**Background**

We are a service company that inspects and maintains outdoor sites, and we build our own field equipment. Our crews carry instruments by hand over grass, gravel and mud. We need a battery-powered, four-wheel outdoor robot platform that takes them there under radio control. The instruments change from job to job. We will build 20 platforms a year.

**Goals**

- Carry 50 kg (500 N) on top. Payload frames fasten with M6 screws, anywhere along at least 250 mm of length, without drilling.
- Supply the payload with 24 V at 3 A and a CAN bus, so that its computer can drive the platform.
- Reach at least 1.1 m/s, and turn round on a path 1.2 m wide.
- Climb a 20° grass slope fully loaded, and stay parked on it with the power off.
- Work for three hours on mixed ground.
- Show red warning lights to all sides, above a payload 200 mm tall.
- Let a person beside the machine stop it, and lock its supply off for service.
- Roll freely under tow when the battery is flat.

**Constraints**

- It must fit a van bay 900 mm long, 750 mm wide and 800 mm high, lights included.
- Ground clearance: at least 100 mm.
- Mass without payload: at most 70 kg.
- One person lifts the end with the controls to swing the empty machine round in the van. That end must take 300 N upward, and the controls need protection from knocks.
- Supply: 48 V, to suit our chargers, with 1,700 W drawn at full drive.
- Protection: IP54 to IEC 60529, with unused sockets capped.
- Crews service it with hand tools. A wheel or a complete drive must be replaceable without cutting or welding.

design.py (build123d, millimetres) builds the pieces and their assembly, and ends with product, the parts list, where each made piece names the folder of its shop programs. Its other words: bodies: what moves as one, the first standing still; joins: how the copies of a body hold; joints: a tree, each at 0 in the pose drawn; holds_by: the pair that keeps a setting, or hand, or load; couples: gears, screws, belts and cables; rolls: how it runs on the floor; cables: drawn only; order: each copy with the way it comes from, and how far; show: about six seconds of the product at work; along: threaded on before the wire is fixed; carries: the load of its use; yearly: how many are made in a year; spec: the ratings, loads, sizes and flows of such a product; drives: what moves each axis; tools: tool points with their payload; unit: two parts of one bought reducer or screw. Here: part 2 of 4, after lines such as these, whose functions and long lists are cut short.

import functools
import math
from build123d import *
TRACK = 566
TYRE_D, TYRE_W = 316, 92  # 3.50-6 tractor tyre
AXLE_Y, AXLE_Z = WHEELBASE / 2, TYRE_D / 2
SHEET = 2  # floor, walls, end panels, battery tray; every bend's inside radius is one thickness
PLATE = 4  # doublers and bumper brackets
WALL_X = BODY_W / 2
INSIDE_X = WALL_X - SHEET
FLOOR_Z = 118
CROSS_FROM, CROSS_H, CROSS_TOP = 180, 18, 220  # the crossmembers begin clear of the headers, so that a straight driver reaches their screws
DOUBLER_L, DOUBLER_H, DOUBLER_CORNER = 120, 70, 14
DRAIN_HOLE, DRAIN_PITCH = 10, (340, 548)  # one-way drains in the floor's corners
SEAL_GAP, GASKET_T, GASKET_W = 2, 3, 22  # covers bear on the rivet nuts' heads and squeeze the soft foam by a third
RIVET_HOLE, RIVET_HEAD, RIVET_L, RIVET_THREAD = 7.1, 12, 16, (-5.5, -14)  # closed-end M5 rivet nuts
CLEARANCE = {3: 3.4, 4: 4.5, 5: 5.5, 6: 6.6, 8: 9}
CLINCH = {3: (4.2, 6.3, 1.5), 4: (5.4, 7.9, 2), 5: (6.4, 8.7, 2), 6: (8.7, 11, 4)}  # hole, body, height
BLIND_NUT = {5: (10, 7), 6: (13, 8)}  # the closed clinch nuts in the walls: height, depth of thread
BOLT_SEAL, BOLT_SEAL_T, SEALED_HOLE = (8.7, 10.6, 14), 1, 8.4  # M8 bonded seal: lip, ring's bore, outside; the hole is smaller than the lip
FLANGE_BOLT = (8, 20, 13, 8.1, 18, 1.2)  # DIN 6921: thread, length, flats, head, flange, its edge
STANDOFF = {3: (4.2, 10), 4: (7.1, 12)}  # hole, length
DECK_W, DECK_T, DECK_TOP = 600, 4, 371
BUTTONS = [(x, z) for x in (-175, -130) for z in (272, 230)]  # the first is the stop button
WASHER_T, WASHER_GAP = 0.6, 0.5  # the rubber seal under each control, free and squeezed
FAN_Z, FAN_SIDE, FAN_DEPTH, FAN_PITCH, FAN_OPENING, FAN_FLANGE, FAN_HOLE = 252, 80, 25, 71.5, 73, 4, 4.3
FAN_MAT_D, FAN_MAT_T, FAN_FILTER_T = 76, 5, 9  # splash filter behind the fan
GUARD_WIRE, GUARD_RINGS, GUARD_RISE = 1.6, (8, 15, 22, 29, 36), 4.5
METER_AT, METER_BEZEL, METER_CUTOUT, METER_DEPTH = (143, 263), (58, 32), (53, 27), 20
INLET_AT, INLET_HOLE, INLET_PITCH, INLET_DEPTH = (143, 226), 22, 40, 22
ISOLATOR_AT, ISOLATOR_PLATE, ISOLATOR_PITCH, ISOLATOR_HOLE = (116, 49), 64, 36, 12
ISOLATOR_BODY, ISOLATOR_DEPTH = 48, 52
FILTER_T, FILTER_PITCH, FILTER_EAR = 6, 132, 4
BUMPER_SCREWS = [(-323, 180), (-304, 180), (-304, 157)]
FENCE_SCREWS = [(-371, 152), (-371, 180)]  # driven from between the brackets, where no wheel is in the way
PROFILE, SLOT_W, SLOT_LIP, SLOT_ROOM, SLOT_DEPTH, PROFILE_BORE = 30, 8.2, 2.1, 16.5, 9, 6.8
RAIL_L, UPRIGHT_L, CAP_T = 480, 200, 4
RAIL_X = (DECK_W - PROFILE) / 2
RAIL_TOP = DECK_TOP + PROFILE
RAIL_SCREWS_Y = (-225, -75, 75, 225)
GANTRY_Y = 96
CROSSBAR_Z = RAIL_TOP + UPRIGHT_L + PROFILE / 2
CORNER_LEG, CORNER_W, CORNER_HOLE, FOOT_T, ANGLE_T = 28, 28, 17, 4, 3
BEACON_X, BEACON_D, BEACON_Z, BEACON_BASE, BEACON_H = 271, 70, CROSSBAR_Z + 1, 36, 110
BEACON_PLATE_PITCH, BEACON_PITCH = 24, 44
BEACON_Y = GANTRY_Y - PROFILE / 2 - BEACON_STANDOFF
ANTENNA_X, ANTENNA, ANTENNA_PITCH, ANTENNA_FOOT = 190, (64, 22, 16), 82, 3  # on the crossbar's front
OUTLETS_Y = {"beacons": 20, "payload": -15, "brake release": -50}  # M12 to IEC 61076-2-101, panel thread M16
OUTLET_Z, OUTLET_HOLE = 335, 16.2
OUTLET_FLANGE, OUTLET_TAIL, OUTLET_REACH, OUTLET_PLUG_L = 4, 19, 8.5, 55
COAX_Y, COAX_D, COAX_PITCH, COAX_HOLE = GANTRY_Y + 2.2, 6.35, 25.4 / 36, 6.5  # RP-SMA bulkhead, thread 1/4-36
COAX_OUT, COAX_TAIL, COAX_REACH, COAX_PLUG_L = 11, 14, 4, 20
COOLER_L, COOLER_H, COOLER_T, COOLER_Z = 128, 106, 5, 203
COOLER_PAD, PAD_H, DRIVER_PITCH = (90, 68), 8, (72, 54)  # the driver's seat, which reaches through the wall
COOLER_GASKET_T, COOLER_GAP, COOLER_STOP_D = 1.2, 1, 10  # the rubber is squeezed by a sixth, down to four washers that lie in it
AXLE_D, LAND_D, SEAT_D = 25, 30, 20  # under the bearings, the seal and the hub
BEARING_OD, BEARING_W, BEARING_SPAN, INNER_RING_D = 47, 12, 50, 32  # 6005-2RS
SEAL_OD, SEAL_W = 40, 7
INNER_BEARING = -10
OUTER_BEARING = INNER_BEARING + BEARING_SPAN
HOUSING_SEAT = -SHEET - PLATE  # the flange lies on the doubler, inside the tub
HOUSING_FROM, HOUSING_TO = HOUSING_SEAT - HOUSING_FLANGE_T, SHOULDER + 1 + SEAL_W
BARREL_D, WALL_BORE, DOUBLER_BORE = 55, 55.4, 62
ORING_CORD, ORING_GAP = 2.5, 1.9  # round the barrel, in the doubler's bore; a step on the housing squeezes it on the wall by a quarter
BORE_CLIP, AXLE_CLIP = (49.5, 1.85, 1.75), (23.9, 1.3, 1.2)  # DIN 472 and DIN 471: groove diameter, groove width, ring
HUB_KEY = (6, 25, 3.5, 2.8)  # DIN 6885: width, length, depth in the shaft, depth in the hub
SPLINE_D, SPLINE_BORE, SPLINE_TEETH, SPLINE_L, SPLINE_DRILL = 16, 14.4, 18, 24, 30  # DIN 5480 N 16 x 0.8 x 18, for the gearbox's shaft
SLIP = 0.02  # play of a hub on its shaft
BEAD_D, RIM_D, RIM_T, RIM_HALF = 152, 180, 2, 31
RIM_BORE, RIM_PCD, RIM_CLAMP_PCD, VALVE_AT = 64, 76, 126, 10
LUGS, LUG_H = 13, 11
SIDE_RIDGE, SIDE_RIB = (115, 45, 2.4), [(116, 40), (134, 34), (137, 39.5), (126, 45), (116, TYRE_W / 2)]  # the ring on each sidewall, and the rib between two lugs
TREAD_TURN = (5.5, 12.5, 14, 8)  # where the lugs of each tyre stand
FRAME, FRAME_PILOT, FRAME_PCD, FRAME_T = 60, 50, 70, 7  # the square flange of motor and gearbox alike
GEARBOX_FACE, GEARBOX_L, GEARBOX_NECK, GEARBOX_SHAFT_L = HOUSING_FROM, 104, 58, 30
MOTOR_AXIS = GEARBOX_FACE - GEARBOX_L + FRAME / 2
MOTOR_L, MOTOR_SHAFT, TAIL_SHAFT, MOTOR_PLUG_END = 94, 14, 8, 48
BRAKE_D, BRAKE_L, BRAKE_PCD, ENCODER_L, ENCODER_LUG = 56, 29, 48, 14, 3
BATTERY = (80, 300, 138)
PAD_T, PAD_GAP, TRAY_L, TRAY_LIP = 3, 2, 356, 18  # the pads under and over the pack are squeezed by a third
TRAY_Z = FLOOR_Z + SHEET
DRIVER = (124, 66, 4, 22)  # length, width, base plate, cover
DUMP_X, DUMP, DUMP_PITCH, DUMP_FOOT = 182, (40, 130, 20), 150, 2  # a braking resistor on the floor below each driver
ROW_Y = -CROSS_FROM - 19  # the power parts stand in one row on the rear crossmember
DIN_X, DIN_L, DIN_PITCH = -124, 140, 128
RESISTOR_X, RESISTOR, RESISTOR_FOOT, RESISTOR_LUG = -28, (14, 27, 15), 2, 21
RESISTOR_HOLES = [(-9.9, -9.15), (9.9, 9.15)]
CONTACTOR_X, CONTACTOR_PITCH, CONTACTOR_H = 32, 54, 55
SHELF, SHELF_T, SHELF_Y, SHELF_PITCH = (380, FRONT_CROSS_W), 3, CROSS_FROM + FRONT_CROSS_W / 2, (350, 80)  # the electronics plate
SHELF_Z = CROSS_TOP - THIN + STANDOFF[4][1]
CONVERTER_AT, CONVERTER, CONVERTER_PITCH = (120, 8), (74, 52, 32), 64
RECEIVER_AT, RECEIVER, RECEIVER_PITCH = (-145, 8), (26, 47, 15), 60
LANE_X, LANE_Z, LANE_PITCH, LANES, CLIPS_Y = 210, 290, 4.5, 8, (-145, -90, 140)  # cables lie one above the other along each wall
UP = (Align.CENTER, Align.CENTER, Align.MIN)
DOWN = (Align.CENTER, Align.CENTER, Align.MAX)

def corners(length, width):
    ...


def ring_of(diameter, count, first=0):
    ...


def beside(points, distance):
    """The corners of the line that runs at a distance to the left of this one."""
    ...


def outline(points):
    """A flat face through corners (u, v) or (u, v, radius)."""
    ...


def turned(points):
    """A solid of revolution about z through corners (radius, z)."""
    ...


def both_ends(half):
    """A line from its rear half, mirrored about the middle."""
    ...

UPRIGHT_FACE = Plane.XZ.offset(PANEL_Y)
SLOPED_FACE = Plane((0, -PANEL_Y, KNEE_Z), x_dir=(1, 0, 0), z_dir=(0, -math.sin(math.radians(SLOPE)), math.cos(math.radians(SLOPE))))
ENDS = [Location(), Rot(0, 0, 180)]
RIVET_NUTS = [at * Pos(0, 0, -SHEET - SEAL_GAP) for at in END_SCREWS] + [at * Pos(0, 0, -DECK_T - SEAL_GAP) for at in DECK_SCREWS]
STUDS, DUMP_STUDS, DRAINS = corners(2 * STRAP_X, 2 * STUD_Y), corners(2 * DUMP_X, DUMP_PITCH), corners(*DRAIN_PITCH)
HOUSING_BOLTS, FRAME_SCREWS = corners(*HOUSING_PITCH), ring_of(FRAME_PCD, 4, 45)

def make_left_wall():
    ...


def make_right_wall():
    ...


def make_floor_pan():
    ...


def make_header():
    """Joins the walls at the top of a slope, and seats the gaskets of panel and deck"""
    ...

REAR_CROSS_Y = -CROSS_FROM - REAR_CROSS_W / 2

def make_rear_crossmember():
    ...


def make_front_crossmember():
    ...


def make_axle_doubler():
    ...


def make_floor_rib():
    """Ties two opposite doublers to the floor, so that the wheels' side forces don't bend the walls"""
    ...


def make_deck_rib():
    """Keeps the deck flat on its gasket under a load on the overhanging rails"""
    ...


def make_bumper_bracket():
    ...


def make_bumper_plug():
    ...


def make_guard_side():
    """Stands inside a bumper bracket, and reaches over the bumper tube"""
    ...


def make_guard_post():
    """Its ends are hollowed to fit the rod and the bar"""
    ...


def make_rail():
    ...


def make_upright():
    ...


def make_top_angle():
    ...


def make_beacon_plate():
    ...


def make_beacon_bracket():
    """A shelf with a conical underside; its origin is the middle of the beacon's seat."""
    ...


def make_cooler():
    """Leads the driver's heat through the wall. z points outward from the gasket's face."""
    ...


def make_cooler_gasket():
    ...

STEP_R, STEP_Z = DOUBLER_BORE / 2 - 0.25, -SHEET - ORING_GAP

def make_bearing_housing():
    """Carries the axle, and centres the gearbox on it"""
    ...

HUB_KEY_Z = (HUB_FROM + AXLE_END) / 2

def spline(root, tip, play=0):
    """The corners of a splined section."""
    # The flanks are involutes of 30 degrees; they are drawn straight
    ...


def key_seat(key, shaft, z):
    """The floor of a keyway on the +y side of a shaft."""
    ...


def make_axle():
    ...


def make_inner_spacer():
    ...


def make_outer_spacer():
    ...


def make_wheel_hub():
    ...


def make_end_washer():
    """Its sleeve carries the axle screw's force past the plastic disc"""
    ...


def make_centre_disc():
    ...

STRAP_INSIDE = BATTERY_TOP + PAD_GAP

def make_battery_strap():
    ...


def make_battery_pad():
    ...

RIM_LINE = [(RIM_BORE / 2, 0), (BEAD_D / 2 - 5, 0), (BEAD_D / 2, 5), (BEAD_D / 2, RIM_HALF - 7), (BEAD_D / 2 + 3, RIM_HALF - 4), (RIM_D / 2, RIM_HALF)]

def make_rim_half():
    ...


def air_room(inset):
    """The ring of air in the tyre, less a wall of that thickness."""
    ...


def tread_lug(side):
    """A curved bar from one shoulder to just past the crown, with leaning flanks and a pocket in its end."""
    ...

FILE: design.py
def make_tyre():
    base = TYRE_D / 2 - LUG_H
    bead = [(BEAD_D / 2, 0), *RIM_LINE[3:]]
    wall = [bead[-1], (116, TYRE_W / 2 - 0.5), (136, 38.5)]
    lugs, room = (tread_lug(1), tread_lug(-1)), air_room(0)
    ribs = [outline([(r, side * z) for r, z in SIDE_RIB[::side]]) for side in (1, -1)]
    with BuildPart() as tyre:
        with BuildSketch(Plane.XZ):
            with BuildLine():
                for side in (-1, 1):
                    Polyline(*[(r, side * z) for r, z in bead])
                    ThreePointArc(*[(r, side * z) for r, z in wall])
                ThreePointArc(wall[-1], (base, 0), (wall[-1][0], -wall[-1][1]))
            make_face()
            with Locations(*[(SIDE_RIDGE[0], side * SIDE_RIDGE[1]) for side in (-1, 1)]):
                Circle(SIDE_RIDGE[2] / 2)
        revolve(axis=Axis.Z)
        for lug, rib, first in zip(lugs, ribs, (0, 180 / LUGS)):
            with PolarLocations(0, LUGS, first):
                add(lug)
            with BuildSketch(*[Plane.XZ.rotated((0, 0, first + (k + 0.5) * 360 / LUGS)) for k in range(LUGS)]):
                add(rib)
            extrude(amount=1.5, both=True)
        add(room, mode=Mode.SUBTRACT)
    return tyre.part


def make_inner_tube():
    outside, inside = air_room(0), air_room(1.2)
    stem = BEAD_D / 2 - 11
    with BuildPart() as tube:
        add(outside)
        with Locations(Location((stem - 3.5, 0, VALVE_AT), (0, 90, 0))):
            Cylinder(3.5, 15.5, align=UP)  # bent valve; it opens inboard, where an air chuck reaches it below the tub
        with Locations((stem, 0, VALVE_AT)):
            Cylinder(3, 16, align=UP)
        add(inside, mode=Mode.SUBTRACT)
    return tube.part


# ======== Bought: bearings, seals and drive

def make_bearing_outer_ring():
    with BuildPart() as ring:
        Cylinder(BEARING_OD / 2, BEARING_W, align=UP)
        Cylinder(INNER_RING_D / 2 + 0.05, BEARING_W, align=UP, mode=Mode.SUBTRACT)
        for z in (0.15, BEARING_W - 0.15):  # the seals lie below the ring's faces
            with Locations((0, 0, z)):
                Cylinder(20, 0.3, mode=Mode.SUBTRACT)
    return ring.part


def make_plain_ring(bore, diameter, height):
    with BuildPart() as ring:
        Cylinder(diameter / 2, height, align=UP)
        Cylinder(bore / 2, height, align=UP, mode=Mode.SUBTRACT)
    return ring.part


def make_lip_seal():
    """Type AS: the spring side faces the bearing, at z = 0; the dust lip faces out."""
    # Its spring presses the lip on the axle, and its rubber outside is 0.2 over the bore; it is drawn as fitted
    r, outer = LAND_D / 2, SEAL_OD / 2
    return turned([(outer - 0.5, 0), (outer, 0.7), (outer, SEAL_W - 0.7), (outer - 0.5, SEAL_W), (r + 1.5, SEAL_W), (r, 6.7), (r, 6.3), (r + 1.5, 5.2),
                   (r, 2), (r + 1.6, 0.4), (r + 2.6, 0.8), (r + 2.9, 2.4), (r + 2.1, 5), (outer - 1.5, 5), (outer - 1.5, 0)])


def make_o_ring():
    with BuildPart() as ring:
        Torus((BARREL_D + ORING_CORD) / 2, ORING_CORD / 2)
    return ring.part


def make_bore_circlip():
    outer = BORE_CLIP[0] / 2
    lugs = [(s * 6.2, 4.6 - outer) for s in (-1, 1)]
    with BuildPart() as ring:
        with BuildSketch():
            Circle(outer)
            with Locations((0, -0.9)):
                Circle(outer - 3.5, mode=Mode.SUBTRACT)
            with Locations(*lugs):
                Circle(2.6)
                Circle(1.25, mode=Mode.SUBTRACT)
            Rectangle(7.3, 2 * outer, align=(Align.CENTER, Align.MAX), mode=Mode.SUBTRACT)
        extrude(amount=BORE_CLIP[2])
    return ring.part


def make_axle_circlip():
    inner = AXLE_CLIP[0] / 2
    with BuildPart() as ring:
        with BuildSketch():
            with Locations((0, 0.6)):
                Circle(inner + 2.4)
            with Locations((-4, -inner - 1.6), (4, -inner - 1.6)):
                Circle(2.1)
                Circle(1, mode=Mode.SUBTRACT)
            Circle(inner, mode=Mode.SUBTRACT)
            Rectangle(3.6, 2 * inner, align=(Align.CENTER, Align.MAX), mode=Mode.SUBTRACT)
        extrude(amount=AXLE_CLIP[2])
    return ring.part


def make_key(width, length):
    with BuildPart() as key:
        with BuildSketch():
            SlotOverall(length, width)
        extrude(amount=width)
        chamfer(key.edges().group_by(Axis.Z)[0] + key.edges().group_by(Axis.Z)[-1], width / 20)
    return key.part


MOTOR_SEAT = Plane((GEARBOX_NECK, 0, MOTOR_AXIS), x_dir=(0, 0, 1), z_dir=(1, 0, 0))  # z toward the motor's tail, x outward
BRAKE_SCREWS = ring_of(BRAKE_PCD, 3, 60)
TAIL_KEY, TAIL_KEY_Z = (2, 8, 1.2, 1), MOTOR_L + 5
CLAMP_SEAT = Location((11.5, 2.5, -10), (-90, 0, 0))  # of the screw across the input hub's slit


def make_gearbox_case():
    with BuildPart() as case:
        with BuildSketch(Plane.XY.offset(GEARBOX_FACE)):
            RectangleRounded(FRAME, FRAME, 4)
            with Locations(*FRAME_SCREWS):
                Circle(CLEARANCE[5] / 2, mode=Mode.SUBTRACT)
        extrude(amount=-FRAME_T)
        with Locations((0, 0, GEARBOX_FACE)):
            Cylinder(FRAME / 2 - 0.2, GEARBOX_L, align=DOWN)  # a bevel stage and two planetary ones
            Cylinder(FRAME_PILOT / 2 - 0.01, 3, align=UP)
        with BuildSketch(MOTOR_SEAT):
            RectangleRounded(FRAME, FRAME, 4)
        extrude(amount=-17)
        with Locations(MOTOR_SEAT):
            Cylinder(20, GEARBOX_NECK, align=DOWN)
            Cylinder(FRAME_PILOT / 2, 4, align=DOWN, mode=Mode.SUBTRACT)
            Cylinder(18.5, 16, align=DOWN, mode=Mode.SUBTRACT)
            Cylinder(12.05, GEARBOX_NECK, align=DOWN, mode=Mode.SUBTRACT)
            with Locations(CLAMP_SEAT):
                Cylinder(4, FRAME, align=UP, mode=Mode.SUBTRACT)  # the key's way to the clamp
            with Locations(*FRAME_SCREWS):
                Cylinder(2.5, 11, align=DOWN, mode=Mode.SUBTRACT)
        with Locations((0, 0, MOTOR_AXIS - 13)):
            Cylinder(10.05, GEARBOX_L, align=UP, mode=Mode.SUBTRACT)
            Cylinder(19, GEARBOX_L - 40, align=UP, mode=Mode.SUBTRACT)  # the room of the gears
    return case.part


def make_gearbox_output():
    carrier, collar = MOTOR_AXIS - 13 + GEARBOX_L - 40, GEARBOX_FACE + 4
    shaft = turned([(0, MOTOR_AXIS + 5.2), (5, MOTOR_AXIS + 5.2), (12.2, MOTOR_AXIS + 12.4), (18.9, MOTOR_AXIS + 12.4), (18.9, carrier - 0.05), (10, carrier - 0.05), (10, collar), (0, collar)])
    with BuildPart() as output:
        add(shaft)
        with BuildSketch(Plane.XY.offset(collar)):  # DIN 5480 W 16 x 0.8 x 18
            Polygon(*spline(SPLINE_BORE - 0.3, SPLINE_D - 0.16, SLIP), align=None)
        extrude(amount=GEARBOX_FACE + GEARBOX_SHAFT_L - collar)
    return output.part


def make_gearbox_input():
    """The bevel pinion with its clamping hub."""
    blank = turned([(0, 5.2 - GEARBOX_NECK), (5, 5.2 - GEARBOX_NECK), (12, 12.2 - GEARBOX_NECK), (12, -15), (18, -15), (18, -5), (MOTOR_SHAFT / 2, -5), (MOTOR_SHAFT / 2, -30), (0, -30)])
    with BuildPart() as pinion:
        add(blank)
        Box(19, 1, 28, align=(Align.MIN, Align.CENTER, Align.MAX), mode=Mode.SUBTRACT)
        with Locations(CLAMP_SEAT):
            Cylinder(3.75, 15, align=UP, mode=Mode.SUBTRACT)
            Cylinder(CLEARANCE[4] / 2, 2.5, align=DOWN, mode=Mode.SUBTRACT)
            Cylinder(2, 20, align=DOWN, mode=Mode.SUBTRACT)
    return pinion.part


def make_motor_stator():
    with BuildPart() as stator:
        with BuildSketch():
            RectangleRounded(FRAME, FRAME, 4)
        extrude(amount=MOTOR_L)
        with Locations(*[(x, y, FRAME_T) for x, y in corners(FRAME, FRAME)]):
            Cylinder(12.5, MOTOR_L, align=UP, mode=Mode.SUBTRACT)  # flutes for the screws
        Cylinder(FRAME_PILOT / 2 - 0.01, 3, align=DOWN)
        with Locations(*FRAME_SCREWS):
            Cylinder(CLEARANCE[5] / 2, FRAME_T, align=UP, mode=Mode.SUBTRACT)
        with Locations(*[(x, y, MOTOR_L) for x, y in BRAKE_SCREWS]):
            Cylinder(1.5, 10, align=DOWN, mode=Mode.SUBTRACT)
        with Locations((FRAME / 2 + 6, 0, MOTOR_PLUG_END)):
            Box(12, 14, 26, align=DOWN)  # keyed, angled plug of the three phases and the thermistor
        Cylinder(MOTOR_SHAFT / 2 + 0.05, 3 * MOTOR_L, mode=Mode.SUBTRACT)
        with Locations((0, 0, 10)):
            Cylinder(15.5, MOTOR_L - 22, align=UP, mode=Mode.SUBTRACT)
    return stator.part


def make_motor_rotor():
    r, tail, end = MOTOR_SHAFT / 2, TAIL_SHAFT / 2, MOTOR_L + BRAKE_L + 10
    shaft = turned([(0, -28), (r, -28), (r, 10.05), (15, 10.05), (15, MOTOR_L - 12.05), (r, MOTOR_L - 12.05), (r, MOTOR_L), (tail, MOTOR_L), (tail, end), (0, end)])
    with BuildPart() as rotor:
        add(shaft)
        with BuildSketch(key_seat(TAIL_KEY, TAIL_SHAFT, TAIL_KEY_Z)):
            SlotOverall(TAIL_KEY[1], TAIL_KEY[0])
        extrude(amount=TAIL_KEY[0], mode=Mode.SUBTRACT)
    return rotor.part


def make_brake_body():
    """Armature plate and coil body on three sleeves; the disc rubs on the motor's steel end shield."""
    with BuildPart() as body:
        with Locations((0, 0, 5)):
            Cylinder(BRAKE_D / 2, BRAKE_L - 5, align=UP)
        with BuildSketch(Plane.XY.offset(8)):
            Circle(BRAKE_D / 2)
            Circle(BRAKE_D / 2 - 1, mode=Mode.SUBTRACT)
        extrude(amount=0.3, mode=Mode.SUBTRACT)
        with Locations(*BRAKE_SCREWS):
            Cylinder(2.75, 5, align=UP)
            Cylinder(1.6, BRAKE_L, align=UP, mode=Mode.SUBTRACT)
        Cylinder(7.5, BRAKE_L, align=UP, mode=Mode.SUBTRACT)
    return body.part


def make_brake_disc():
    with BuildPart() as disc:
        Cylinder(20, 5, align=UP)
        Cylinder(7, 10, align=UP)
        Cylinder(TAIL_SHAFT / 2, 10, align=UP, mode=Mode.SUBTRACT)
        Box(TAIL_KEY[0], TAIL_SHAFT / 2 + TAIL_KEY[3], 10, align=(Align.CENTER, Align.MIN, Align.MIN), mode=Mode.SUBTRACT)
    return disc.part


def make_encoder_reader():
    with BuildPart() as reader:
        Cylinder(BRAKE_D / 2, ENCODER_LUG, align=UP)
        Cylinder(19, ENCODER_L, align=UP)
        with Locations((BRAKE_D / 2 - 6, 0, ENCODER_L / 2)):
            Box(12, 14, ENCODER_L)  # keyed plug
        Cylinder(11, ENCODER_L - 2, align=UP, mode=Mode.SUBTRACT)
        with Locations(*BRAKE_SCREWS):
            Cylinder(1.6, ENCODER_LUG, align=UP, mode=Mode.SUBTRACT)
    return reader.part


# ======== Bought: controls ========

ISOLATOR_FLOOR, ISOLATOR_COLLAR = 6, 15


def make_isolator_plate():
    with BuildPart() as plate:
        with BuildSketch():
            RectangleRounded(ISOLATOR_PLATE, ISOLATOR_PLATE, 3)
        extrude(amount=ISOLATOR_FLOOR)
        fillet(plate.edges().group_by(Axis.Z)[-1], 1)
        Cylinder(30, ISOLATOR_COLLAR, align=UP)
        with Locations((0, 0, ISOLATOR_FLOOR)):
            Cylinder(27, ISOLATOR_COLLAR, align=UP, mode=Mode.SUBTRACT)
            with Locations((0, -29), (-29, 0), (0, 29)):
                Box(4, 4, ISOLATOR_COLLAR, align=UP, mode=Mode.SUBTRACT)  # padlock slots
        Cylinder(4.05, ISOLATOR_FLOOR, align=UP, mode=Mode.SUBTRACT)
        with Locations(*corners(ISOLATOR_PITCH, ISOLATOR_PITCH)):
            Cylinder(CLEARANCE[4] / 2, ISOLATOR_FLOOR, align=UP, mode=Mode.SUBTRACT)
            with Locations((0, 0, 2)):
                Cylinder(4, ISOLATOR_COLLAR, align=UP, mode=Mode.SUBTRACT)
    return plate.part


def make_isolator_knob():
    low, brim = ISOLATOR_FLOOR + 0.05, ISOLATOR_COLLAR + 0.3
    dish = turned([(0, -20), (4, -20), (4, low), (26.7, low), (26.7, brim), (32, brim), (32, 21, 1.5), (26, 21, 1.5), (25, 9), (0, 9)])
    grip = outline([(-31, 18), (-24.5, 18), (-24.5, 9), (24, 9), (17, 31, 4), (-27, 31, 2)])
    with BuildPart() as knob:
        add(dish)
        with BuildSketch(Plane.YZ):
            add(grip)
        extrude(amount=5.5, both=True)
    return knob.part


def make_isolator_body():
    with BuildPart() as body:
        with BuildSketch():
            RectangleRounded(ISOLATOR_BODY, ISOLATOR_BODY, 4)
        extrude(amount=-ISOLATOR_DEPTH)
        for z in (-18, -35):  # seams of the contact stages
            with BuildSketch(Plane.XY.offset(z)):
                Rectangle(ISOLATOR_BODY, ISOLATOR_BODY)
                RectangleRounded(ISOLATOR_BODY - 2, ISOLATOR_BODY - 2, 3, mode=Mode.SUBTRACT)
            extrude(amount=1, mode=Mode.SUBTRACT)
        Cylinder(4.05, 19, align=DOWN, mode=Mode.SUBTRACT)
        with Locations(*corners(ISOLATOR_PITCH, ISOLATOR_PITCH)):
            Cylinder(2, 11, align=DOWN, mode=Mode.SUBTRACT)
    return body.part


BUTTON_DEPTH, BUTTON_TRAVEL, STOP_TRAVEL = 37, 2.5, 4


def make_button_body():
    barrel = turned([(0, -30), (8.5, -30), (8.5, -16), (9.5, -16), (9.5, 0), (11, 0), (11, 1.2), (10.2, 2), (7.35, 2), (7.35, -0.5 - BUTTON_TRAVEL), (0, -0.5 - BUTTON_TRAVEL)])
    with BuildPart() as body:
        add(barrel)
        with Locations((0, 0, -BUTTON_DEPTH)):
            Box(10, 4, BUTTON_DEPTH - 30, align=UP)  # plug on its tabs
    return body.part


def make_button_cap():
    return turned([(0, -0.5), (7.25, -0.5), (7.25, 2.3, 0.5), (0, 2.3)])


def make_stop_body():
    floor = -0.5 - STOP_TRAVEL
    barrel = turned([(0, -30), (9.5, -30), (9.5, -16), (11, -16), (11, 0), (23, 0), (23, 1.5), (13, 1.5), (13, 8), (7.35, 8), (7.35, floor), (0, floor)])
    with BuildPart() as body:
        add(barrel)
        with Locations((0, 0, -BUTTON_DEPTH)):
            Box(10, 4, BUTTON_DEPTH - 30, align=UP)  # plug on its tabs
    return body.part


def make_stop_head():
    return turned([(0, -0.5), (7.25, -0.5), (7.25, 13), (20, 13), (20, 22, 6), (0, 25)])


def make_fan_frame():
    bore, hub = 76.4, 35
    with BuildPart() as frame:
        with BuildSketch(Plane.XY, Plane.XY.offset(FAN_DEPTH - FAN_FLANGE)):
            RectangleRounded(FAN_SIDE, FAN_SIDE, 3.5)
        extrude(amount=FAN_FLANGE)
        Cylinder(FAN_SIDE / 2 - 0.2, FAN_DEPTH, align=UP)
        Cylinder(bore / 2, FAN_DEPTH, align=UP, mode=Mode.SUBTRACT)
        Cylinder(hub / 2, 3, align=UP)
        with PolarLocations((bore + hub) / 4, 4, 45):
            Box((bore - hub) / 2 + 2, 3, 3, align=UP)
        Cylinder(4, 18, align=UP)  # bearing tube
        with Locations(*corners(FAN_PITCH, FAN_PITCH)):
            Cylinder(FAN_HOLE / 2, FAN_DEPTH, align=UP, mode=Mode.SUBTRACT)
    return frame.part


def make_fan_rotor():
    hub, tip, low, high, blades = 17.5, 37, 3.4, FAN_DEPTH - 0.5, 7
    with BuildPart() as blade:
        for r, lean in ((hub - 1.5, 48), (tip + 2, 28)):
            c, s = math.cos(math.radians(lean)), math.sin(math.radians(lean))
            half = 9.5 / s
            with BuildSketch(Plane((r, 0, (low + high) / 2), (0, c, s), (1, 0, 0))):
                with BuildLine():
                    ThreePointArc((-half, 0), (0, half * 0.14 + 1), (half, 0))
                    ThreePointArc((half, 0), (0, half * 0.14), (-half, 0))
                make_face()
        loft()
        Cylinder(tip, high, align=UP, mode=Mode.INTERSECT)
    with BuildPart() as rotor:
        with Locations((0, 0, low)):
            Cylinder(hub, high - low, align=UP)
        with PolarLocations(0, blades):
            add(blade.part)
        Cylinder(4.05, 18.05, align=UP, mode=Mode.SUBTRACT)
    return rotor.part


def make_fan_guard():
    """Five wire rings, welded under two V-shaped spokes whose ends drop to the eyes of the fan's screws."""
    wire, eye, reach, apex = GUARD_WIRE / 2, 3, FAN_PITCH / math.sqrt(2), 5
    leg = [(reach - eye - 1, wire + 0.05), (reach - eye - 3, wire + 0.05), (GUARD_RINGS[-1] + 3, GUARD_RISE), (apex, GUARD_RISE)]
    right, left = ([Vector(r, 0, z).rotate(Axis.Z, turn) for r, z in leg] for turn in (45, 135))
    with BuildPart() as spoke:
        with BuildLine() as path:
            FilletPolyline(*right[:-1], (0, 0, GUARD_RISE), *left[-2::-1], radius=apex)
        with BuildSketch(path.line ^ 0):
            Circle(wire * 0.9)
        sweep()
    with BuildPart() as guard:
        with PolarLocations(0, 2):
            add(spoke.part)
        with Locations((0, 0, GUARD_RISE - 1.2 * wire)):
            for radius in GUARD_RINGS:
                Torus(radius, wire)
        with BuildSketch():
            with Locations(*corners(FAN_PITCH, FAN_PITCH)):
                Circle(eye + 1.5 * wire)
                Circle(eye - wire, mode=Mode.SUBTRACT)
        extrude(amount=GUARD_WIRE)
    return guard.part


def make_fan_gasket():
    with BuildPart() as gasket:
        with BuildSketch():
            RectangleRounded(FAN_SIDE, FAN_SIDE, 3.5)
            Circle(FAN_OPENING / 2 + 1, mode=Mode.SUBTRACT)
            with Locations(*corners(FAN_PITCH, FAN_PITCH)):
                Circle(CLEARANCE[4] / 2, mode=Mode.SUBTRACT)
        extrude(amount=WASHER_T)
    return gasket.part


def ribbed_pin(hole, length, ribs):
    """Points down from z = 0."""
    # The ribs are 0.4 larger than their hole when free; they are drawn as pushed in
    tip, root, pitch = hole / 2 + 0.02, hole / 2 - 0.4, (length - 1) / ribs
    return turned([(0, 0), (root, 0), *[(r, -1 - k * pitch - drop) for k in range(ribs) for r, drop in ((root, 0), (tip, 0), (tip, 0.4 * pitch))], (root, -length), (0, -length)])


def make_fan_filter():
    """A grid that holds the mat on the fan's inner flange, with a pin for each of its holes"""
    pin = ribbed_pin(FAN_HOLE, FAN_FLANGE, 2)
    with BuildPart() as grid:
        with BuildSketch():
            RectangleRounded(FAN_SIDE, FAN_SIDE, 3.5)
        extrude(amount=FAN_FILTER_T)
        Cylinder(FAN_MAT_D / 2, 1.5 + FAN_MAT_T, align=UP, mode=Mode.SUBTRACT)
        with BuildSketch():
            with GridLocations(13, 13, 4, 4):
                Rectangle(11, 11)
        extrude(amount=FAN_FILTER_T, mode=Mode.SUBTRACT)
        with Locations(*corners(FAN_PITCH, FAN_PITCH)):
            add(pin)
    return grid.part


def make_fan_mat():
    with BuildPart() as mat:
        Cylinder(FAN_MAT_D / 2 + 0.3, FAN_MAT_T, align=UP)
    return mat.part


METER_WINDOW = (36, 22)


def make_meter_case():
    width, height, grip = METER_CUTOUT[0] - 0.4, METER_CUTOUT[1] - 0.4, SHEET + WASHER_GAP
    with BuildPart() as case:
        with BuildSketch():
            RectangleRounded(*METER_BEZEL, 1)
        extrude(amount=2)
        with BuildSketch():
            RectangleRounded(width, height, 1)
        extrude(amount=-METER_DEPTH)
        with Locations((0, 0, 2)):
            Box(*METER_WINDOW, 1, align=DOWN, mode=Mode.SUBTRACT)
        with BuildSketch(Plane.XZ):  # two sprung barbs
            for s in (-1, 1):
                Polygon(*[(s * (width / 2 + x), z) for x, z in ((0, -grip), (0, -grip - 4), (0.7, -grip))][::s], align=None)
        extrude(amount=4, both=True)
        with Locations((-width / 2 + 2, 0, -0.5), (width / 2 - 2, 0, -0.5)):
            Box(1.6, height, METER_DEPTH, align=DOWN, mode=Mode.SUBTRACT)
    return case.part


def make_meter_window():
    with BuildPart() as window:
        Box(*METER_WINDOW, 0.8, align=UP)
    return window.part


INLET_FLANGE, LID_PIVOT = 3, (0, 15, 6)
INLET_OUTLINE = [(-30, 0, 6), (-12, -15, 8), (12, -15, 8), (30, 0, 6), (13, 14, 3), (-13, 14, 3)]


INLET_POLES, INLET_PILOTS = [(-3.5, -1.5), (3.5, -1.5)], [(-2, 3.2), (2, 3.2)]


def make_inlet_body():
    """A round DC socket that no mains cord enters; its female contacts lie deep in narrow bores, out of reach."""
    flange = outline(INLET_OUTLINE)
    with BuildPart() as body:
        with BuildSketch():
            add(flange)
            with GridLocations(INLET_PITCH, 0, 2, 1):
                Circle(CLEARANCE[3] / 2, mode=Mode.SUBTRACT)
        extrude(amount=INLET_FLANGE)
        with BuildSketch():
            Circle(INLET_HOLE / 2 - 0.2)
        extrude(amount=-INLET_DEPTH)
        with Locations(*[(s * 12.5, LID_PIVOT[1], 0) for s in (-1, 1)]):
            Box(4, 6, LID_PIVOT[2] + 3, align=UP)  # hinge cheeks
        with Locations(Location(LID_PIVOT, (0, 90, 0))):
            Cylinder(1, 24)
        with BuildSketch(Plane.XY.offset(INLET_FLANGE)):  # the groove for the plug's shroud, with its key, and the four bores
            Circle(8.5)
            Circle(7, mode=Mode.SUBTRACT)
            Rectangle(2.5, 9, align=(Align.CENTER, Align.MIN), mode=Mode.SUBTRACT)
            for contacts, bore in ((INLET_POLES, 2.6), (INLET_PILOTS, 1.4)):
                with Locations(*contacts):
                    Circle(bore / 2)
        extrude(amount=-14, mode=Mode.SUBTRACT)
    return body.part


def make_inlet_lid():
    with BuildPart() as lid:
        with BuildSketch(Plane.XY.offset(INLET_FLANGE)):
            with Locations((0, -1)):
                RectangleRounded(29, 24, 4)
        extrude(amount=5)
        fillet(lid.edges().group_by(Axis.Z)[-1], 1.5)
        with Locations((0, LID_PIVOT[1] - 3, LID_PIVOT[2])):
            Box(20.8, 6, 3)
        with Locations(Location(LID_PIVOT, (0, 90, 0))):
            Cylinder(2.8, 20.8)
            Cylinder(1.05, 21, mode=Mode.SUBTRACT)
    return lid.part


def make_meter_seal():
    with BuildPart() as seal:
        with BuildSketch():
            RectangleRounded(*METER_BEZEL, 1)
            RectangleRounded(*METER_CUTOUT, 1, mode=Mode.SUBTRACT)
        extrude(amount=WASHER_T)
    return seal.part


def make_inlet_seal():
    flange = outline(INLET_OUTLINE)
    with BuildPart() as seal:
        with BuildSketch():
            add(flange)
            Circle(INLET_HOLE / 2, mode=Mode.SUBTRACT)
            with GridLocations(INLET_PITCH, 0, 2, 1):
                Circle(CLEARANCE[3] / 2, mode=Mode.SUBTRACT)
        extrude(amount=WASHER_T)
    return seal.part


def make_isolator_seal():
    with BuildPart() as seal:
        with BuildSketch():
            RectangleRounded(ISOLATOR_PLATE, ISOLATOR_PLATE, 3)
            Circle(ISOLATOR_HOLE / 2, mode=Mode.SUBTRACT)
            with Locations(*corners(ISOLATOR_PITCH, ISOLATOR_PITCH)):
                Circle(CLEARANCE[4] / 2, mode=Mode.SUBTRACT)
        extrude(amount=WASHER_T)
    return seal.part


# ======== Bought: gantry fittings and beacons ========

def make_foot_bracket():
    """Die-cast corner bracket with a gusset on each side."""
    leg = CORNER_LEG
    with BuildPart() as bracket:
        with BuildSketch():
            Polygon((0, 0), (leg, 0), (leg, FOOT_T), (FOOT_T, leg), (0, leg), align=None)
        extrude(amount=CORNER_W / 2, both=True)
        with Locations((FOOT_T, FOOT_T, 0)):
            Box(leg, leg, CORNER_W - 7, align=(Align.MIN, Align.MIN, Align.CENTER), mode=Mode.SUBTRACT)
        with Locations(Location((CORNER_HOLE, 0, 0), (90, 0, 0)), Location((0, CORNER_HOLE, 0), (0, 90, 0))):
            Cylinder(CLEARANCE[6] / 2, 2 * FOOT_T, mode=Mode.SUBTRACT)
    return bracket.part


def make_end_cap():
    pin = ribbed_pin(PROFILE_BORE, 10, 3)
    with BuildPart() as cap:
        with BuildSketch():
            RectangleRounded(PROFILE, PROFILE, 2)
        extrude(amount=CAP_T)
        fillet(cap.edges().group_by(Axis.Z)[-1], 1)
        add(pin)
    return cap.part


BEACON_FLOOR = 12
DOME_SEAT = [(BEACON_D / 2 - inset, BEACON_BASE + z) for inset, z in ((2.5, 0), (2.5, 2.5), (1.9, 2.5), (2.5, 5))]  # the bead that the dome snaps over


def make_beacon_base():
    r = BEACON_D / 2
    cup = turned([(0, 0), (r - 0.5, 0), (r, 0.5), (r, BEACON_BASE), *DOME_SEAT, (r - 4.5, BEACON_BASE + 5), (r - 4.5, BEACON_FLOOR), (0, BEACON_FLOOR)])
    with BuildPart() as base:
        add(cup)
        with Locations((0, -BEACON_PITCH / 2), (0, BEACON_PITCH / 2)):
            Cylinder(2, BEACON_FLOOR - 2, align=UP, mode=Mode.SUBTRACT)
    return base.part


def make_beacon_dome():
    r, low = BEACON_D / 2, BEACON_BASE
    return turned([*DOME_SEAT[::-1], (r + 0.5, low), (r + 0.5, low + 8), (r - 0.5, low + 9), (r - 1, BEACON_H, r - 2), (0, BEACON_H), (0, BEACON_H - 1.5), (r - 2.5, BEACON_H - 1.5, r - 3.5)])


def make_beacon_lamp():
    """A tower of four boards, each with four rows of LEDs."""
    with BuildPart() as lamp:
        with Locations((0, 0, BEACON_FLOOR)):
            Box(26, 26, 82, align=UP)
            Box(23, 23, 82, align=UP, mode=Mode.SUBTRACT)
        with Locations(*[(0, 0, 58 + 10 * k) for k in range(4)]):
            with PolarLocations(13.5, 4):
                Box(1, 16, 3)
    return lamp.part


def make_wall_socket():
    floor = OUTLET_FLANGE - OUTLET_REACH - 0.5
    return turned([(0, -OUTLET_TAIL), (3.5, -OUTLET_TAIL), (3.5, -15), (8, -15), (8, 0), (10, 0), (10, OUTLET_FLANGE), (6, OUTLET_FLANGE), (6, floor), (0, floor)])


def make_beacon_plug():
    end = OUTLET_PLUG_L
    return turned([(0, 0), (6, 0), (6, OUTLET_REACH), (10, OUTLET_REACH), (10, 14), (9.5, 14), (9.5, end - 10), (8.7, end - 10), (8.7, end), (0, end)])


def make_socket_cap():
    return turned([(0, 0), (6, 0), (6, OUTLET_REACH), (8, OUTLET_REACH), (8, OUTLET_REACH + 7, 1), (0, OUTLET_REACH + 7)])


def make_antenna():
    """A low radome between two screw feet, which lie along x"""
    with BuildPart() as antenna:
        Box(*ANTENNA, align=UP)
        fillet(antenna.edges().group_by(Axis.Z)[-1] + antenna.edges().filter_by(Axis.Z), 4)
        with BuildSketch():
            SlotCenterToCenter(ANTENNA_PITCH, 16)
            with GridLocations(ANTENNA_PITCH, 0, 2, 1):
                Circle(CLEARANCE[6] / 2, mode=Mode.SUBTRACT)
        extrude(amount=ANTENNA_FOOT)
    return antenna.part


def make_antenna_socket():
    """Comes through the wall from inside; its collar lies below z = 0"""
    return turned([(0, -COAX_TAIL), (2.2, -COAX_TAIL), (2.2, -3), (5.5, -3), (5.5, 0), (COAX_D / 2, 0), (COAX_D / 2, COAX_OUT), (0, COAX_OUT)])


def make_antenna_plug():
    r, floor = COAX_D / 2, COAX_REACH + 0.5
    return turned([(r, 0), (4.5, 0), (4.5, 9), (2.5, 9), (2.5, COAX_PLUG_L), (0, COAX_PLUG_L), (0, floor), (r, floor)])


def make_drain_valve():
    """A grommet with a slit skin, which lets water out and none in"""
    # The slit is drawn shut
    r = DRAIN_HOLE / 2
    return turned([(0, -3), (r + 2, -3), (r + 3, 0), (r, 0), (r, SHEET), (r + 0.7, SHEET), (r - 0.5, SHEET + 1), (r - 1.5, SHEET + 1), (r - 1.5, -2.2), (0, -2.2)])


# ======== Bought: supply and electronics

BATTERY_PLUG = (0, -125, 14)  # x, y, height


def make_battery():
    with BuildPart() as pack:
        Box(*BATTERY, align=UP)
        fillet(pack.edges(), 4)
        with Locations((*BATTERY_PLUG[:2], BATTERY[2])):
            Box(11, 22, BATTERY_PLUG[2], align=UP)  # keyed XT90 plug
    return pack.part


PLUG_H = 10
PLUG_ROW, MOTOR_PLUG, ENCODER_PLUG, DUMP_PLUG, SUPPLY_POLE = 10, 46, 28, 48, 7  # motors and supply above; encoders, CAN and braking resistor below


def make_driver_case():
    length, width, base, cover = DRIVER
    with BuildPart() as case:
        with BuildSketch():
            RectangleRounded(length, width, 3)
            with Locations(*corners(*DRIVER_PITCH)):
                Circle(CLEARANCE[3] / 2, mode=Mode.SUBTRACT)
        extrude(amount=base)
        with BuildSketch(Plane.XY.offset(base)):
            RectangleRounded(length, width - 24, 3)
        extrude(amount=cover)
    return case.part


def make_driver_plugs():
    with BuildPart() as plugs:
        Box(DRIVER[0] - 6, DRIVER[1] - 30, 1, align=UP)
        for row, pitch, width in ((PLUG_ROW, MOTOR_PLUG, 24), (-PLUG_ROW, ENCODER_PLUG, 16)):
            with Locations((-pitch, row), (0, row), (pitch, row)):
                Box(width, 12, PLUG_H, align=UP)
        with Locations((DUMP_PLUG, -PLUG_ROW)):
            Box(12, 12, PLUG_H, align=UP)
    return plugs.part


def make_braking_resistor():
    with BuildPart() as resistor:
        Box(*DUMP, align=UP)
        with Locations((0, 0, DUMP[2])):
            with GridLocations(6, 0, 4, 1):
                Box(3, DUMP[1], 2, align=DOWN, mode=Mode.SUBTRACT)  # ribs
        with BuildSketch():
            RectangleRounded(DUMP[0] - 8, DUMP_PITCH + 14, 3)
            with GridLocations(0, DUMP_PITCH, 1, 2):
                Circle(CLEARANCE[5] / 2, mode=Mode.SUBTRACT)
        extrude(amount=DUMP_FOOT)
    return resistor.part


DIN_W, DIN_H = 35, 7.5
TERMINAL_H, TERMINAL_W, FUSE_TERMINAL_W, RELAY_W, END_STOP_W, ENTRY_PITCH = 36, 30, 8, 18, 6, (9, 22)


def make_din_rail():
    """TS35 x 7.5 top-hat rail, EN 60715."""
    line = both_ends([(-DIN_W / 2, DIN_H - 1), (-13.5, DIN_H - 1), (-13.5, 0)])
    with BuildPart() as rail:
        with BuildSketch(Plane.YZ):
            Polygon(*line, *beside(line, 1)[::-1], align=None)
        extrude(amount=DIN_L / 2, both=True)
        with GridLocations(DIN_PITCH, 0, 2, 1):
            Cylinder(CLEARANCE[4] / 2, 1, align=UP, mode=Mode.SUBTRACT)
    return rail.part


def make_rail_block(width, height, rows=0):
    """A terminal that snaps over the rail's lips, with rows of two wire entries on top."""
    lip = DIN_W / 2
    side = both_ends([(-lip, 0), (-lip, -1), (-lip + 0.6, -1), (-lip, -3), (-lip - 1.5, -3), (-lip - 1.5, 8), (-lip - 5, 10), (-lip - 5, height - 6), (-lip - 1, height)])
    with BuildPart() as block:
        with BuildSketch(Plane.YZ):
            Polygon(*side, align=None)
        extrude(amount=width / 2, both=True)
        if rows:
            with Locations((0, 0, height)):
                with GridLocations(*ENTRY_PITCH, rows, 2):
                    Cylinder(2.8, 3, align=DOWN, mode=Mode.SUBTRACT)
    return block.part


def footed(size, pitch):
    """A box between two screw feet, which lie along y."""
    with BuildPart() as unit:
        Box(*size, align=UP)
        fillet(unit.edges().filter_by(Axis.Z), 2)
        with BuildSketch():
            SlotCenterToCenter(pitch, 11, rotation=90)
            with GridLocations(0, pitch, 1, 2):
                Circle(CLEARANCE[4] / 2, mode=Mode.SUBTRACT)
        extrude(amount=3)
    return unit.part


def make_converter():
    case = footed(CONVERTER, CONVERTER_PITCH)
    with BuildPart() as converter:
        add(case)
        with Locations((0, 0, CONVERTER[2])):
            with GridLocations(8, 0, 8, 1):
                Box(5, CONVERTER[1], 8, align=DOWN, mode=Mode.SUBTRACT)  # fins
    return converter.part


def make_receiver():
    return footed(RECEIVER, RECEIVER_PITCH)

def make_precharge_resistor():
    width, length, height = RESISTOR
    with BuildPart() as resistor:
        Box(*RESISTOR, align=UP)
        chamfer(resistor.edges().filter_by(Axis.Y).group_by(Axis.Z)[-1], 3)
        with BuildSketch():
            with Locations(*RESISTOR_HOLES):
                Rectangle(8, 8)
                Circle(1.6, mode=Mode.SUBTRACT)
        extrude(amount=RESISTOR_FOOT)
        with Locations((0, 0, height / 2)):
            Box(3, 2 * RESISTOR_LUG + 6, 2)  # solder lugs, sleeved once they are wired
    return resistor.part


STUD_H, FUSE_H, FUSE_STUDS, CHARGE_STUDS, CONTACTOR_STUDS = 12, 14, 30, 16, 20
FUSE_STUD_D, CHARGE_STUD_D, CONTACTOR_STUD_D = 10, 6, 12  # over their rubber boots


def make_fuse_holder(pitch, studs, stud_d):
    case = footed((24, pitch - 12, FUSE_H), pitch)
    with BuildPart() as holder:
        add(case)
        with Locations((0, 0, FUSE_H)):
            Box(12, studs - stud_d - 4, 8, align=UP)  # the fuse
            with GridLocations(0, studs, 1, 2):
                Cylinder(stud_d / 2, STUD_H, align=UP)
    return holder.part


def make_contactor():
    foot = footed((20, 30, 3), CONTACTOR_PITCH)
    with BuildPart() as contactor:
        add(foot)
        Cylinder(20, CONTACTOR_H, align=UP)
        with Locations((0, 0, CONTACTOR_H)):
            Box(30, 2, STUD_H, align=UP)  # barrier between the two studs
            with GridLocations(0, CONTACTOR_STUDS, 1, 2):
                Cylinder(CONTACTOR_STUD_D / 2, STUD_H, align=UP)
    return contactor.part


def make_cable_holder():
    # Its gate clicks open, so that cables are laid in with their plugs on; it is drawn as a shut loop
    low, high = -4, (LANES - 1) * LANE_PITCH + 4
    with BuildPart() as holder:
        with Locations((0, (low + high) / 2, 0)):
            Box(20, high - low + 12, 2, align=UP)
            Box(8, high - low + 4, INSIDE_X - LANE_X + 6, align=UP)
            with Locations((0, 0, 2)):
                Box(8, high - low, INSIDE_X - LANE_X + 2, align=UP, mode=Mode.SUBTRACT)
    return holder.part


# ======== Bought: fasteners ========

def make_screw(head, d, length):
    """Button ("ISO7380") or cap ("ISO4762") screw with a hexagon socket."""
    width, height, key = {"ISO7380": {3: (5.7, 1.65, 2), 4: (7.6, 2.2, 2.5), 5: (9.5, 2.75, 3), 6: (10.5, 3.3, 4), 8: (14, 4.4, 5)},
                          "ISO4762": {3: (5.5, 3, 2.5), 4: (7, 4, 3), 5: (8.5, 5, 4), 6: (10, 6, 5), 8: (13, 8, 6)}}[head][d]
    r, rim = width / 2, height * (0.15 if head == "ISO7380" else 0.9)
    top = (key * 0.62 if head == "ISO7380" else r - height / 10, height)
    with BuildPart() as screw:
        with BuildSketch(Plane.XZ):
            with BuildLine():
                Polyline(top, (0, height), (0, -length), (0.38 * d, -length), (d / 2, 0.12 * d - length), (d / 2, 0), (r, 0), (r, rim))
                RadiusArc((r, rim), top, -r)
            make_face()
        revolve(axis=Axis.Z)
        with BuildSketch(Plane.XY.offset(height)):
            RegularPolygon(key / 2, 6, major_radius=False)
        extrude(amount=-0.55 * height, mode=Mode.SUBTRACT)
    return screw.part


def make_flange_bolt():
    d, length, flats, head, flange, edge = FLANGE_BOLT
    shank = turned([(0, -length), (0.39 * d, -length), (d / 2, 0.16 * d - length), (d / 2, 0), (flange / 2, 0), (flange / 2, edge), (flats / 2, 2 * edge), (0, 2 * edge)])
    with BuildPart() as bolt:
        with BuildSketch():
            RegularPolygon(flats / 2, 6, major_radius=False)
        extrude(amount=head)
        add(shank)
    return bolt.part


def make_seal_lip():
    inner, outer, t = BOLT_SEAL[0] / 2, BOLT_SEAL[1] / 2, BOLT_SEAL_T
    crest = (inner + (outer - inner) / 4, inner + (outer - inner) / 2)
    return turned([(inner, 0.3), *[(r, -0.15) for r in crest], (outer, 0), (outer, t), *[(r, t + 0.15) for r in crest[::-1]], (inner, t - 0.3)])


def make_nut(d, flats, height, collar=0):
    """Hexagon nut; a locknut has a nylon collar."""
    with BuildPart() as nut:
        with BuildSketch():
            RegularPolygon(flats / 2, 6, major_radius=False)
        extrude(amount=height)
        if collar:
            Cylinder(0.47 * flats, height + collar, align=UP)
        Cylinder(d / 2, height + collar, align=UP, mode=Mode.SUBTRACT)
    return nut.part


def make_clinch_nut(d):
    # Pressing makes the sheet flow into an undercut in the shank of this nut and of the closed one; the shanks are drawn plain
    hole, body, height = CLINCH[d]
    return turned([(d / 2, -0.9), (hole / 2, -0.9), (hole / 2, 0), (body / 2, 0), (body / 2, height), (d / 2, height)])


def make_blind_nut(d):
    (hole, body, _), (height, thread) = CLINCH[d], BLIND_NUT[d]
    return turned([(d / 2, -0.9), (hole / 2, -0.9), (hole / 2, 0), (body / 2, 0), (body / 2, height - 1), (body / 2 - 1, height), (0, height), (0, thread), (d / 2, thread)])


def make_stud():
    return turned([(0, 0), (2.5, 0), (2.5, 15.4), (1.9, 16), (0, 16)])


def make_rivet_nut():
    # Its head, 1.5 thick, lies on a seal of 0.5, and setting folds its neck into a collar; it is drawn as one solid without the collar
    body, (first, last) = RIVET_HOLE / 2, RIVET_THREAD
    return turned([(2.8, SEAL_GAP), (RIVET_HEAD / 2, SEAL_GAP), (RIVET_HEAD / 2, 0), (body, 0), (body, 0.5 - RIVET_L), (body - 0.5, -RIVET_L), (0, -RIVET_L), (0, last), (2.5, last), (2.5, first), (2.8, first)])


def make_hammer_nut():
    """Drawn turned and tight; the slot runs along x, and the lips bear on z = 0."""
    with BuildPart() as nut:
        with BuildSketch(Plane.YZ):
            Polygon(*both_ends([(-8, 0), (-8, -2.4), (-6.2, -4.2)]), align=None)
        extrude(amount=3.9, both=True)
        Box(7.8, 7.8, 1.6, align=UP)
        Cylinder(3, 12, mode=Mode.SUBTRACT)
    return nut.part


# ======== Places ========

FLIP = Rot(180, 0, 0)
SIDES = (-1, 1)
WHEELS = {"front left": (-1, 1), "rear left": (-1, -1), "rear right": (1, -1), "front right": (1, 1)}  # side, end


def place(origin, x, z):
    return Plane(origin, x_dir=x, z_dir=z).location


def spread(frames, points, z=0, turn=Location()):
    """The same points in each frame."""
    return [frame * Pos(x, y, z) * turn for frame in frames for x, y in points]


AXLES = [place((s * WALL_X, e * AXLE_Y, AXLE_Z), (0, -e, 0), (s, 0, 0)) for s, e in WHEELS.values()]
TYRES = [place((s * TRACK / 2, e * AXLE_Y, AXLE_Z), (0, -1, 0), (-1, 0, 0)) * Rot(0, 0, turn) for (s, e), turn in zip(WHEELS.values(), TREAD_TURN)]
MOTORS = [at * MOTOR_SEAT.location for at in AXLES]
STATORS = [at * Rot(0, 0, 90 * s * e) for at, (s, e) in zip(MOTORS, WHEELS.values())]  # plugs up
COOLERS = [place((s * (WALL_X + COOLER_GAP), 0, COOLER_Z), (0, s, 0), (s, 0, 0)) for s in SIDES]
DRIVERS = [at * Pos(0, 0, -PAD_H) * Rot(0, 180, 0) for at in COOLERS]
BUMPER_SEATS = [place((s * WALL_X, y, z), (0, 1, 0), (s, 0, 0)) for s in SIDES for y, z in BUMPER_SCREWS]
FENCE_SEATS = [place((s * (WALL_X - PLATE), y, z), (0, 1, 0), (-s, 0, 0)) for s in SIDES for y, z in FENCE_SCREWS]
HOLDERS = [place((s * INSIDE_X, y, LANE_Z), (0, -s, 0), (-s, 0, 0)) for s in SIDES for y in CLIPS_Y]
OUTLETS = {name: place((WALL_X + WASHER_GAP, y, OUTLET_Z), (0, 1, 0), (1, 0, 0)) for name, y in OUTLETS_Y.items()}
IN_OUTLET = Pos(0, 0, OUTLET_FLANGE - OUTLET_REACH)
COAX = place((INSIDE_X - WASHER_GAP, COAX_Y, OUTLET_Z), (0, 1, 0), (1, 0, 0))
HOUSING_SEATS = spread(AXLES, HOUSING_BOLTS)
ROW, FRONT_CROSS, SHELF_AT, ACROSS = Pos(0, ROW_Y, CROSS_TOP), Pos(0, SHELF_Y, CROSS_TOP), Pos(0, SHELF_Y, SHELF_Z), Rot(0, 0, 90)
TERMINAL_X = DIN_X - TERMINAL_W - 1.5 * FUSE_TERMINAL_W - RELAY_W / 2  # where the row of three fuse terminals, the relay and two blocks begins
FUSES_X = [TERMINAL_X + (k + 0.5) * FUSE_TERMINAL_W for k in range(3)]  # meter, precharge, converter
RELAY_X = TERMINAL_X + 3 * FUSE_TERMINAL_W + RELAY_W / 2
PLUS_X, MINUS_X = (RELAY_X + RELAY_W / 2 + k * TERMINAL_W for k in (0.5, 1.5))
STOPS_X = (TERMINAL_X - END_STOP_W / 2, MINUS_X + (TERMINAL_W + END_STOP_W) / 2)

REAR = UPRIGHT_FACE.location
FAN_AT = REAR * Pos(0, FAN_Z)
BUTTONS_AT, METER, INLET = [REAR * Pos(*at, WASHER_GAP) for at in BUTTONS], REAR * Pos(*METER_AT, WASHER_GAP), REAR * Pos(*INLET_AT, WASHER_GAP)
ISOLATOR = SLOPED_FACE.location * Pos(*ISOLATOR_AT, WASHER_GAP)
ON_PANEL, BEHIND_PANEL = Pos(0, 0, -WASHER_GAP), Pos(0, 0, -WASHER_GAP - SHEET)
FAN = FAN_AT * BEHIND_PANEL * FLIP
VENT = ENDS[1] * FAN_AT
INLET_SCREWS, FILTER_SCREWS = [(s * INLET_PITCH / 2, 0) for s in SIDES], [(s * FILTER_PITCH / 2, 0) for s in SIDES]

RAILS = [place((s * RAIL_X, 0, DECK_TOP + PROFILE / 2), (1, 0, 0), (0, 1, 0)) for s in SIDES]
CROSSBAR = place((0, GANTRY_Y, CROSSBAR_Z), (0, 1, 0), (1, 0, 0))
FEET = [place((s * RAIL_X, GANTRY_Y + e * PROFILE / 2, RAIL_TOP), (0, e, 0), (e, 0, 0)) for s in SIDES for e in SIDES]
ANGLES = [place((s * (RAIL_X - PROFILE / 2), GANTRY_Y, RAIL_TOP + UPRIGHT_L), (-s, 0, 0), (0, -s, 0)) for s in SIDES]
BEACON_PLATES = [place((s * BEACON_X, GANTRY_Y - PROFILE / 2, CROSSBAR_Z), (1, 0, 0), (0, -1, 0)) for s in SIDES]
BEACONS = [Pos(s * BEACON_X, BEACON_Y, BEACON_Z) for s in SIDES]
END_CAPS = [at * turn * Pos(0, 0, length / 2) for at, length in ((RAILS[0], RAIL_L), (RAILS[1], RAIL_L), (CROSSBAR, DECK_W)) for turn in (FLIP, Location())]
# Where a screw meets a T-slot: x along the slot, z out of the profile
CORNER_SEATS = [place((CORNER_HOLE, 0, 0), (1, 0, 0), (0, 1, 0)), place((0, CORNER_HOLE, 0), (0, 1, 0), (1, 0, 0))]
RAIL_SEATS = [place((s * RAIL_X, y, DECK_TOP), (0, 1, 0), (0, 0, -1)) for s in SIDES for y in RAIL_SCREWS_Y]
FOOT_SEATS = [at * seat for at in FEET for seat in CORNER_SEATS]
ANGLE_SEATS = [at * seat for at in ANGLES for seat in CORNER_SEATS]
PLATE_SEATS = spread(BEACON_PLATES, [(s * BEACON_PLATE_PITCH / 2, 0) for s in SIDES])
ANTENNA_AT = place((ANTENNA_X, GANTRY_Y + PROFILE / 2, CROSSBAR_Z), (1, 0, 0), (0, 1, 0))
ANTENNA_SEATS = spread([ANTENNA_AT], [(s * ANTENNA_PITCH / 2, 0) for s in SIDES])


if __name__ == "__main__":
    header, doubler, floor_rib, drain = make_header(), make_axle_doubler(), make_floor_rib(), make_drain_valve()
    bumper_bracket, bumper_plug, cooler, cooler_gasket = make_bumper_bracket(), make_bumper_plug(), make_cooler(), make_cooler_gasket()
    guard_side, guard_post = make_guard_side(), make_guard_post()
    housing, axle, deck_rib = make_bearing_housing(), make_axle(), make_deck_rib()
    inner_spacer, outer_spacer, rail = make_inner_spacer(), make_outer_spacer(), make_rail()
    outer_ring, inner_ring, lip_seal, o_ring = make_bearing_outer_ring(), make_plain_ring(AXLE_D, INNER_RING_D, BEARING_W), make_lip_seal(), make_o_ring()
    bore_clip, axle_clip = make_bore_circlip(), make_axle_circlip()
    hub_key, tail_key = make_key(*HUB_KEY[:2]), make_key(*TAIL_KEY[:2])
    hub, rim, tyre, tube, end_washer, disc = make_wheel_hub(), make_rim_half(), make_tyre(), make_inner_tube(), make_end_washer(), make_centre_disc()
    gear_case, gear_output, gear_input, stator, rotor = make_gearbox_case(), make_gearbox_output(), make_gearbox_input(), make_motor_stator(), make_motor_rotor()
    brake, brake_disc, reader, magnet = make_brake_body(), make_brake_disc(), make_encoder_reader(), make_plain_ring(TAIL_SHAFT, 20, 6)
    driver, driver_plugs, strap, pad, holder = make_driver_case(), make_driver_plugs(), make_battery_strap(), make_battery_pad(), make_cable_holder()
    braking_resistor, wall_socket, socket_cap = make_braking_resistor(), make_wall_socket(), make_socket_cap()
    socket_seal, socket_nut = make_plain_ring(16, 20, WASHER_T), make_nut(16, 19, 3)
    block, fuse_terminal, end_stop = make_rail_block(TERMINAL_W, TERMINAL_H, 3), make_rail_block(FUSE_TERMINAL_W, TERMINAL_H, 1), make_rail_block(END_STOP_W, 26)
    button, button_cap, button_seal, button_nut = make_button_body(), make_button_cap(), make_plain_ring(19, 22, WASHER_T), make_nut(19, 22, 3)
    upright, foot, angle, end_cap, hammer_nut = make_upright(), make_foot_bracket(), make_top_angle(), make_end_cap(), make_hammer_nut()
    beacon_plate, beacon_bracket, beacon_base, beacon_lamp, beacon_dome = make_beacon_plate(), make_beacon_bracket(), make_beacon_base(), make_beacon_lamp(), make_beacon_dome()
    button_head = functools.cache(functools.partial(make_screw, "ISO7380"))
    cap_head = functools.cache(functools.partial(make_screw, "ISO4762"))
    clinch_nut, blind_nut = map(functools.cache, (make_clinch_nut, make_blind_nut))
    flange_bolt, seal_lip, seal_ring = make_flange_bolt(), make_seal_lip(), make_plain_ring(*BOLT_SEAL[1:], BOLT_SEAL_T)
    locknut = {3: make_nut(3, 5.5, 2.4, 1.6), 4: make_nut(4, 7, 3.2, 1.8), 5: make_nut(5, 8, 4.7, 1.5), 6: make_nut(6, 10, 5.2, 1.8)}
    standoff = {d: make_plain_ring(d, *STANDOFF[d]) for d in STANDOFF}
    rivet_nut, stud = make_rivet_nut(), make_stud()
    washer = {5: make_plain_ring(5.3, COOLER_STOP_D, COOLER_GAP), 8: make_plain_ring(8.4, 16, 1.6)}
    bearings = [at * Pos(0, 0, z) for at in AXLES for z in (INNER_BEARING, OUTER_BEARING)]
    pads_z = (TRAY_Z + SHEET, STRAP_INSIDE - PAD_T)

    assembly = Compound(children=[
        Location() * make_floor_pan(),  # Floor pan-1
        Location() * make_left_wall(),  # Left wall-1
        Location() * make_right_wall(),  # Right wall-1
        *[end * header for end in ENDS],  # Header
        Pos(0, REAR_CROSS_Y, CROSS_TOP) * make_rear_crossmember(),  # Rear crossmember-1
        FRONT_CROSS * make_front_crossmember(),  # Front crossmember-1
        *[at * Pos(0, 0, HOUSING_SEAT) * doubler for at in AXLES],  # Axle doubler
        *[end * Plane.XZ.offset(AXLE_Y + DOUBLER_L / 2).location * Pos(0, TRAY_Z) * floor_rib for end in ENDS],  # Floor rib
        *[at * rivet_nut for at in RIVET_NUTS],  # Rivet nut
        *[Pos(x, y, FLOOR_Z) * stud for x, y in STUDS],  # Battery stud
        *[Pos(x, y, FLOOR_Z) * stud for x, y in DUMP_STUDS],  # Floor stud
        *[Pos(x, y, FLOOR_Z) * drain for x, y in DRAINS],  # Drain valve

        *[at * housing for at in AXLES],  # Bearing housing
        *[at * Pos(0, 0, STEP_Z + ORING_GAP / 2) * o_ring for at in AXLES],  # Housing O-ring
        *[at * seal_ring for at in HOUSING_SEATS],  # Housing seal ring
        *[at * seal_lip for at in HOUSING_SEATS],  # Housing seal lip
        *[at * Pos(0, 0, BOLT_SEAL_T) * flange_bolt for at in HOUSING_SEATS],  # Housing bolt
        *[at * outer_ring for at in bearings],  # Bearing outer ring
        *[at * inner_ring for at in bearings],  # Bearing inner ring
        *[at * Pos(0, 0, INNER_BEARING + BEARING_W) * inner_spacer for at in AXLES],  # Inner spacer
        *[at * Pos(0, 0, INNER_BEARING + BEARING_W) * outer_spacer for at in AXLES],  # Outer spacer
        *[at * Pos(0, 0, HOUSING_TO - SEAL_W) * lip_seal for at in AXLES],  # Lip seal
        *[at * Pos(0, 0, INNER_BEARING - BORE_CLIP[2]) * bore_clip for at in AXLES],  # Bore circlip
        *[at * Pos(0, 0, INNER_BEARING - AXLE_CLIP[2]) * axle_clip for at in AXLES],  # Axle circlip
        *[at * axle for at in AXLES],  # Axle
        *[at * key_seat(HUB_KEY, SEAT_D, HUB_KEY_Z).location * hub_key for at in AXLES],  # Hub key

        *[at * gear_case for at in AXLES],  # Gearbox case
        *[at * gear_output for at in AXLES],  # Gearbox output
        *[at * gear_input for at in MOTORS],  # Gearbox input
        *[at * cap_head(5, 16) for at in spread(AXLES, FRAME_SCREWS, GEARBOX_FACE - FRAME_T, FLIP)],  # Gearbox screw
        *[at * stator for at in STATORS],  # Motor stator
        *[at * rotor for at in MOTORS],  # Motor rotor
        *[at * cap_head(5, 16) for at in spread(MOTORS, FRAME_SCREWS, FRAME_T)],  # Motor screw
        *[at * CLAMP_SEAT * cap_head(4, 10) for at in MOTORS],  # Clamp screw
        *[at * key_seat(TAIL_KEY, TAIL_SHAFT, TAIL_KEY_Z).location * tail_key for at in MOTORS],  # Brake key
        *[at * Pos(0, 0, MOTOR_L) * brake for at in STATORS],  # Brake body
        *[at * Pos(0, 0, MOTOR_L) * brake_disc for at in MOTORS],  # Brake disc
        *[at * Pos(0, 0, MOTOR_L + BRAKE_L) * reader for at in STATORS],  # Encoder reader
        *[at * Pos(0, 0, MOTOR_L + BRAKE_L + 3) * magnet for at in MOTORS],  # Encoder magnet
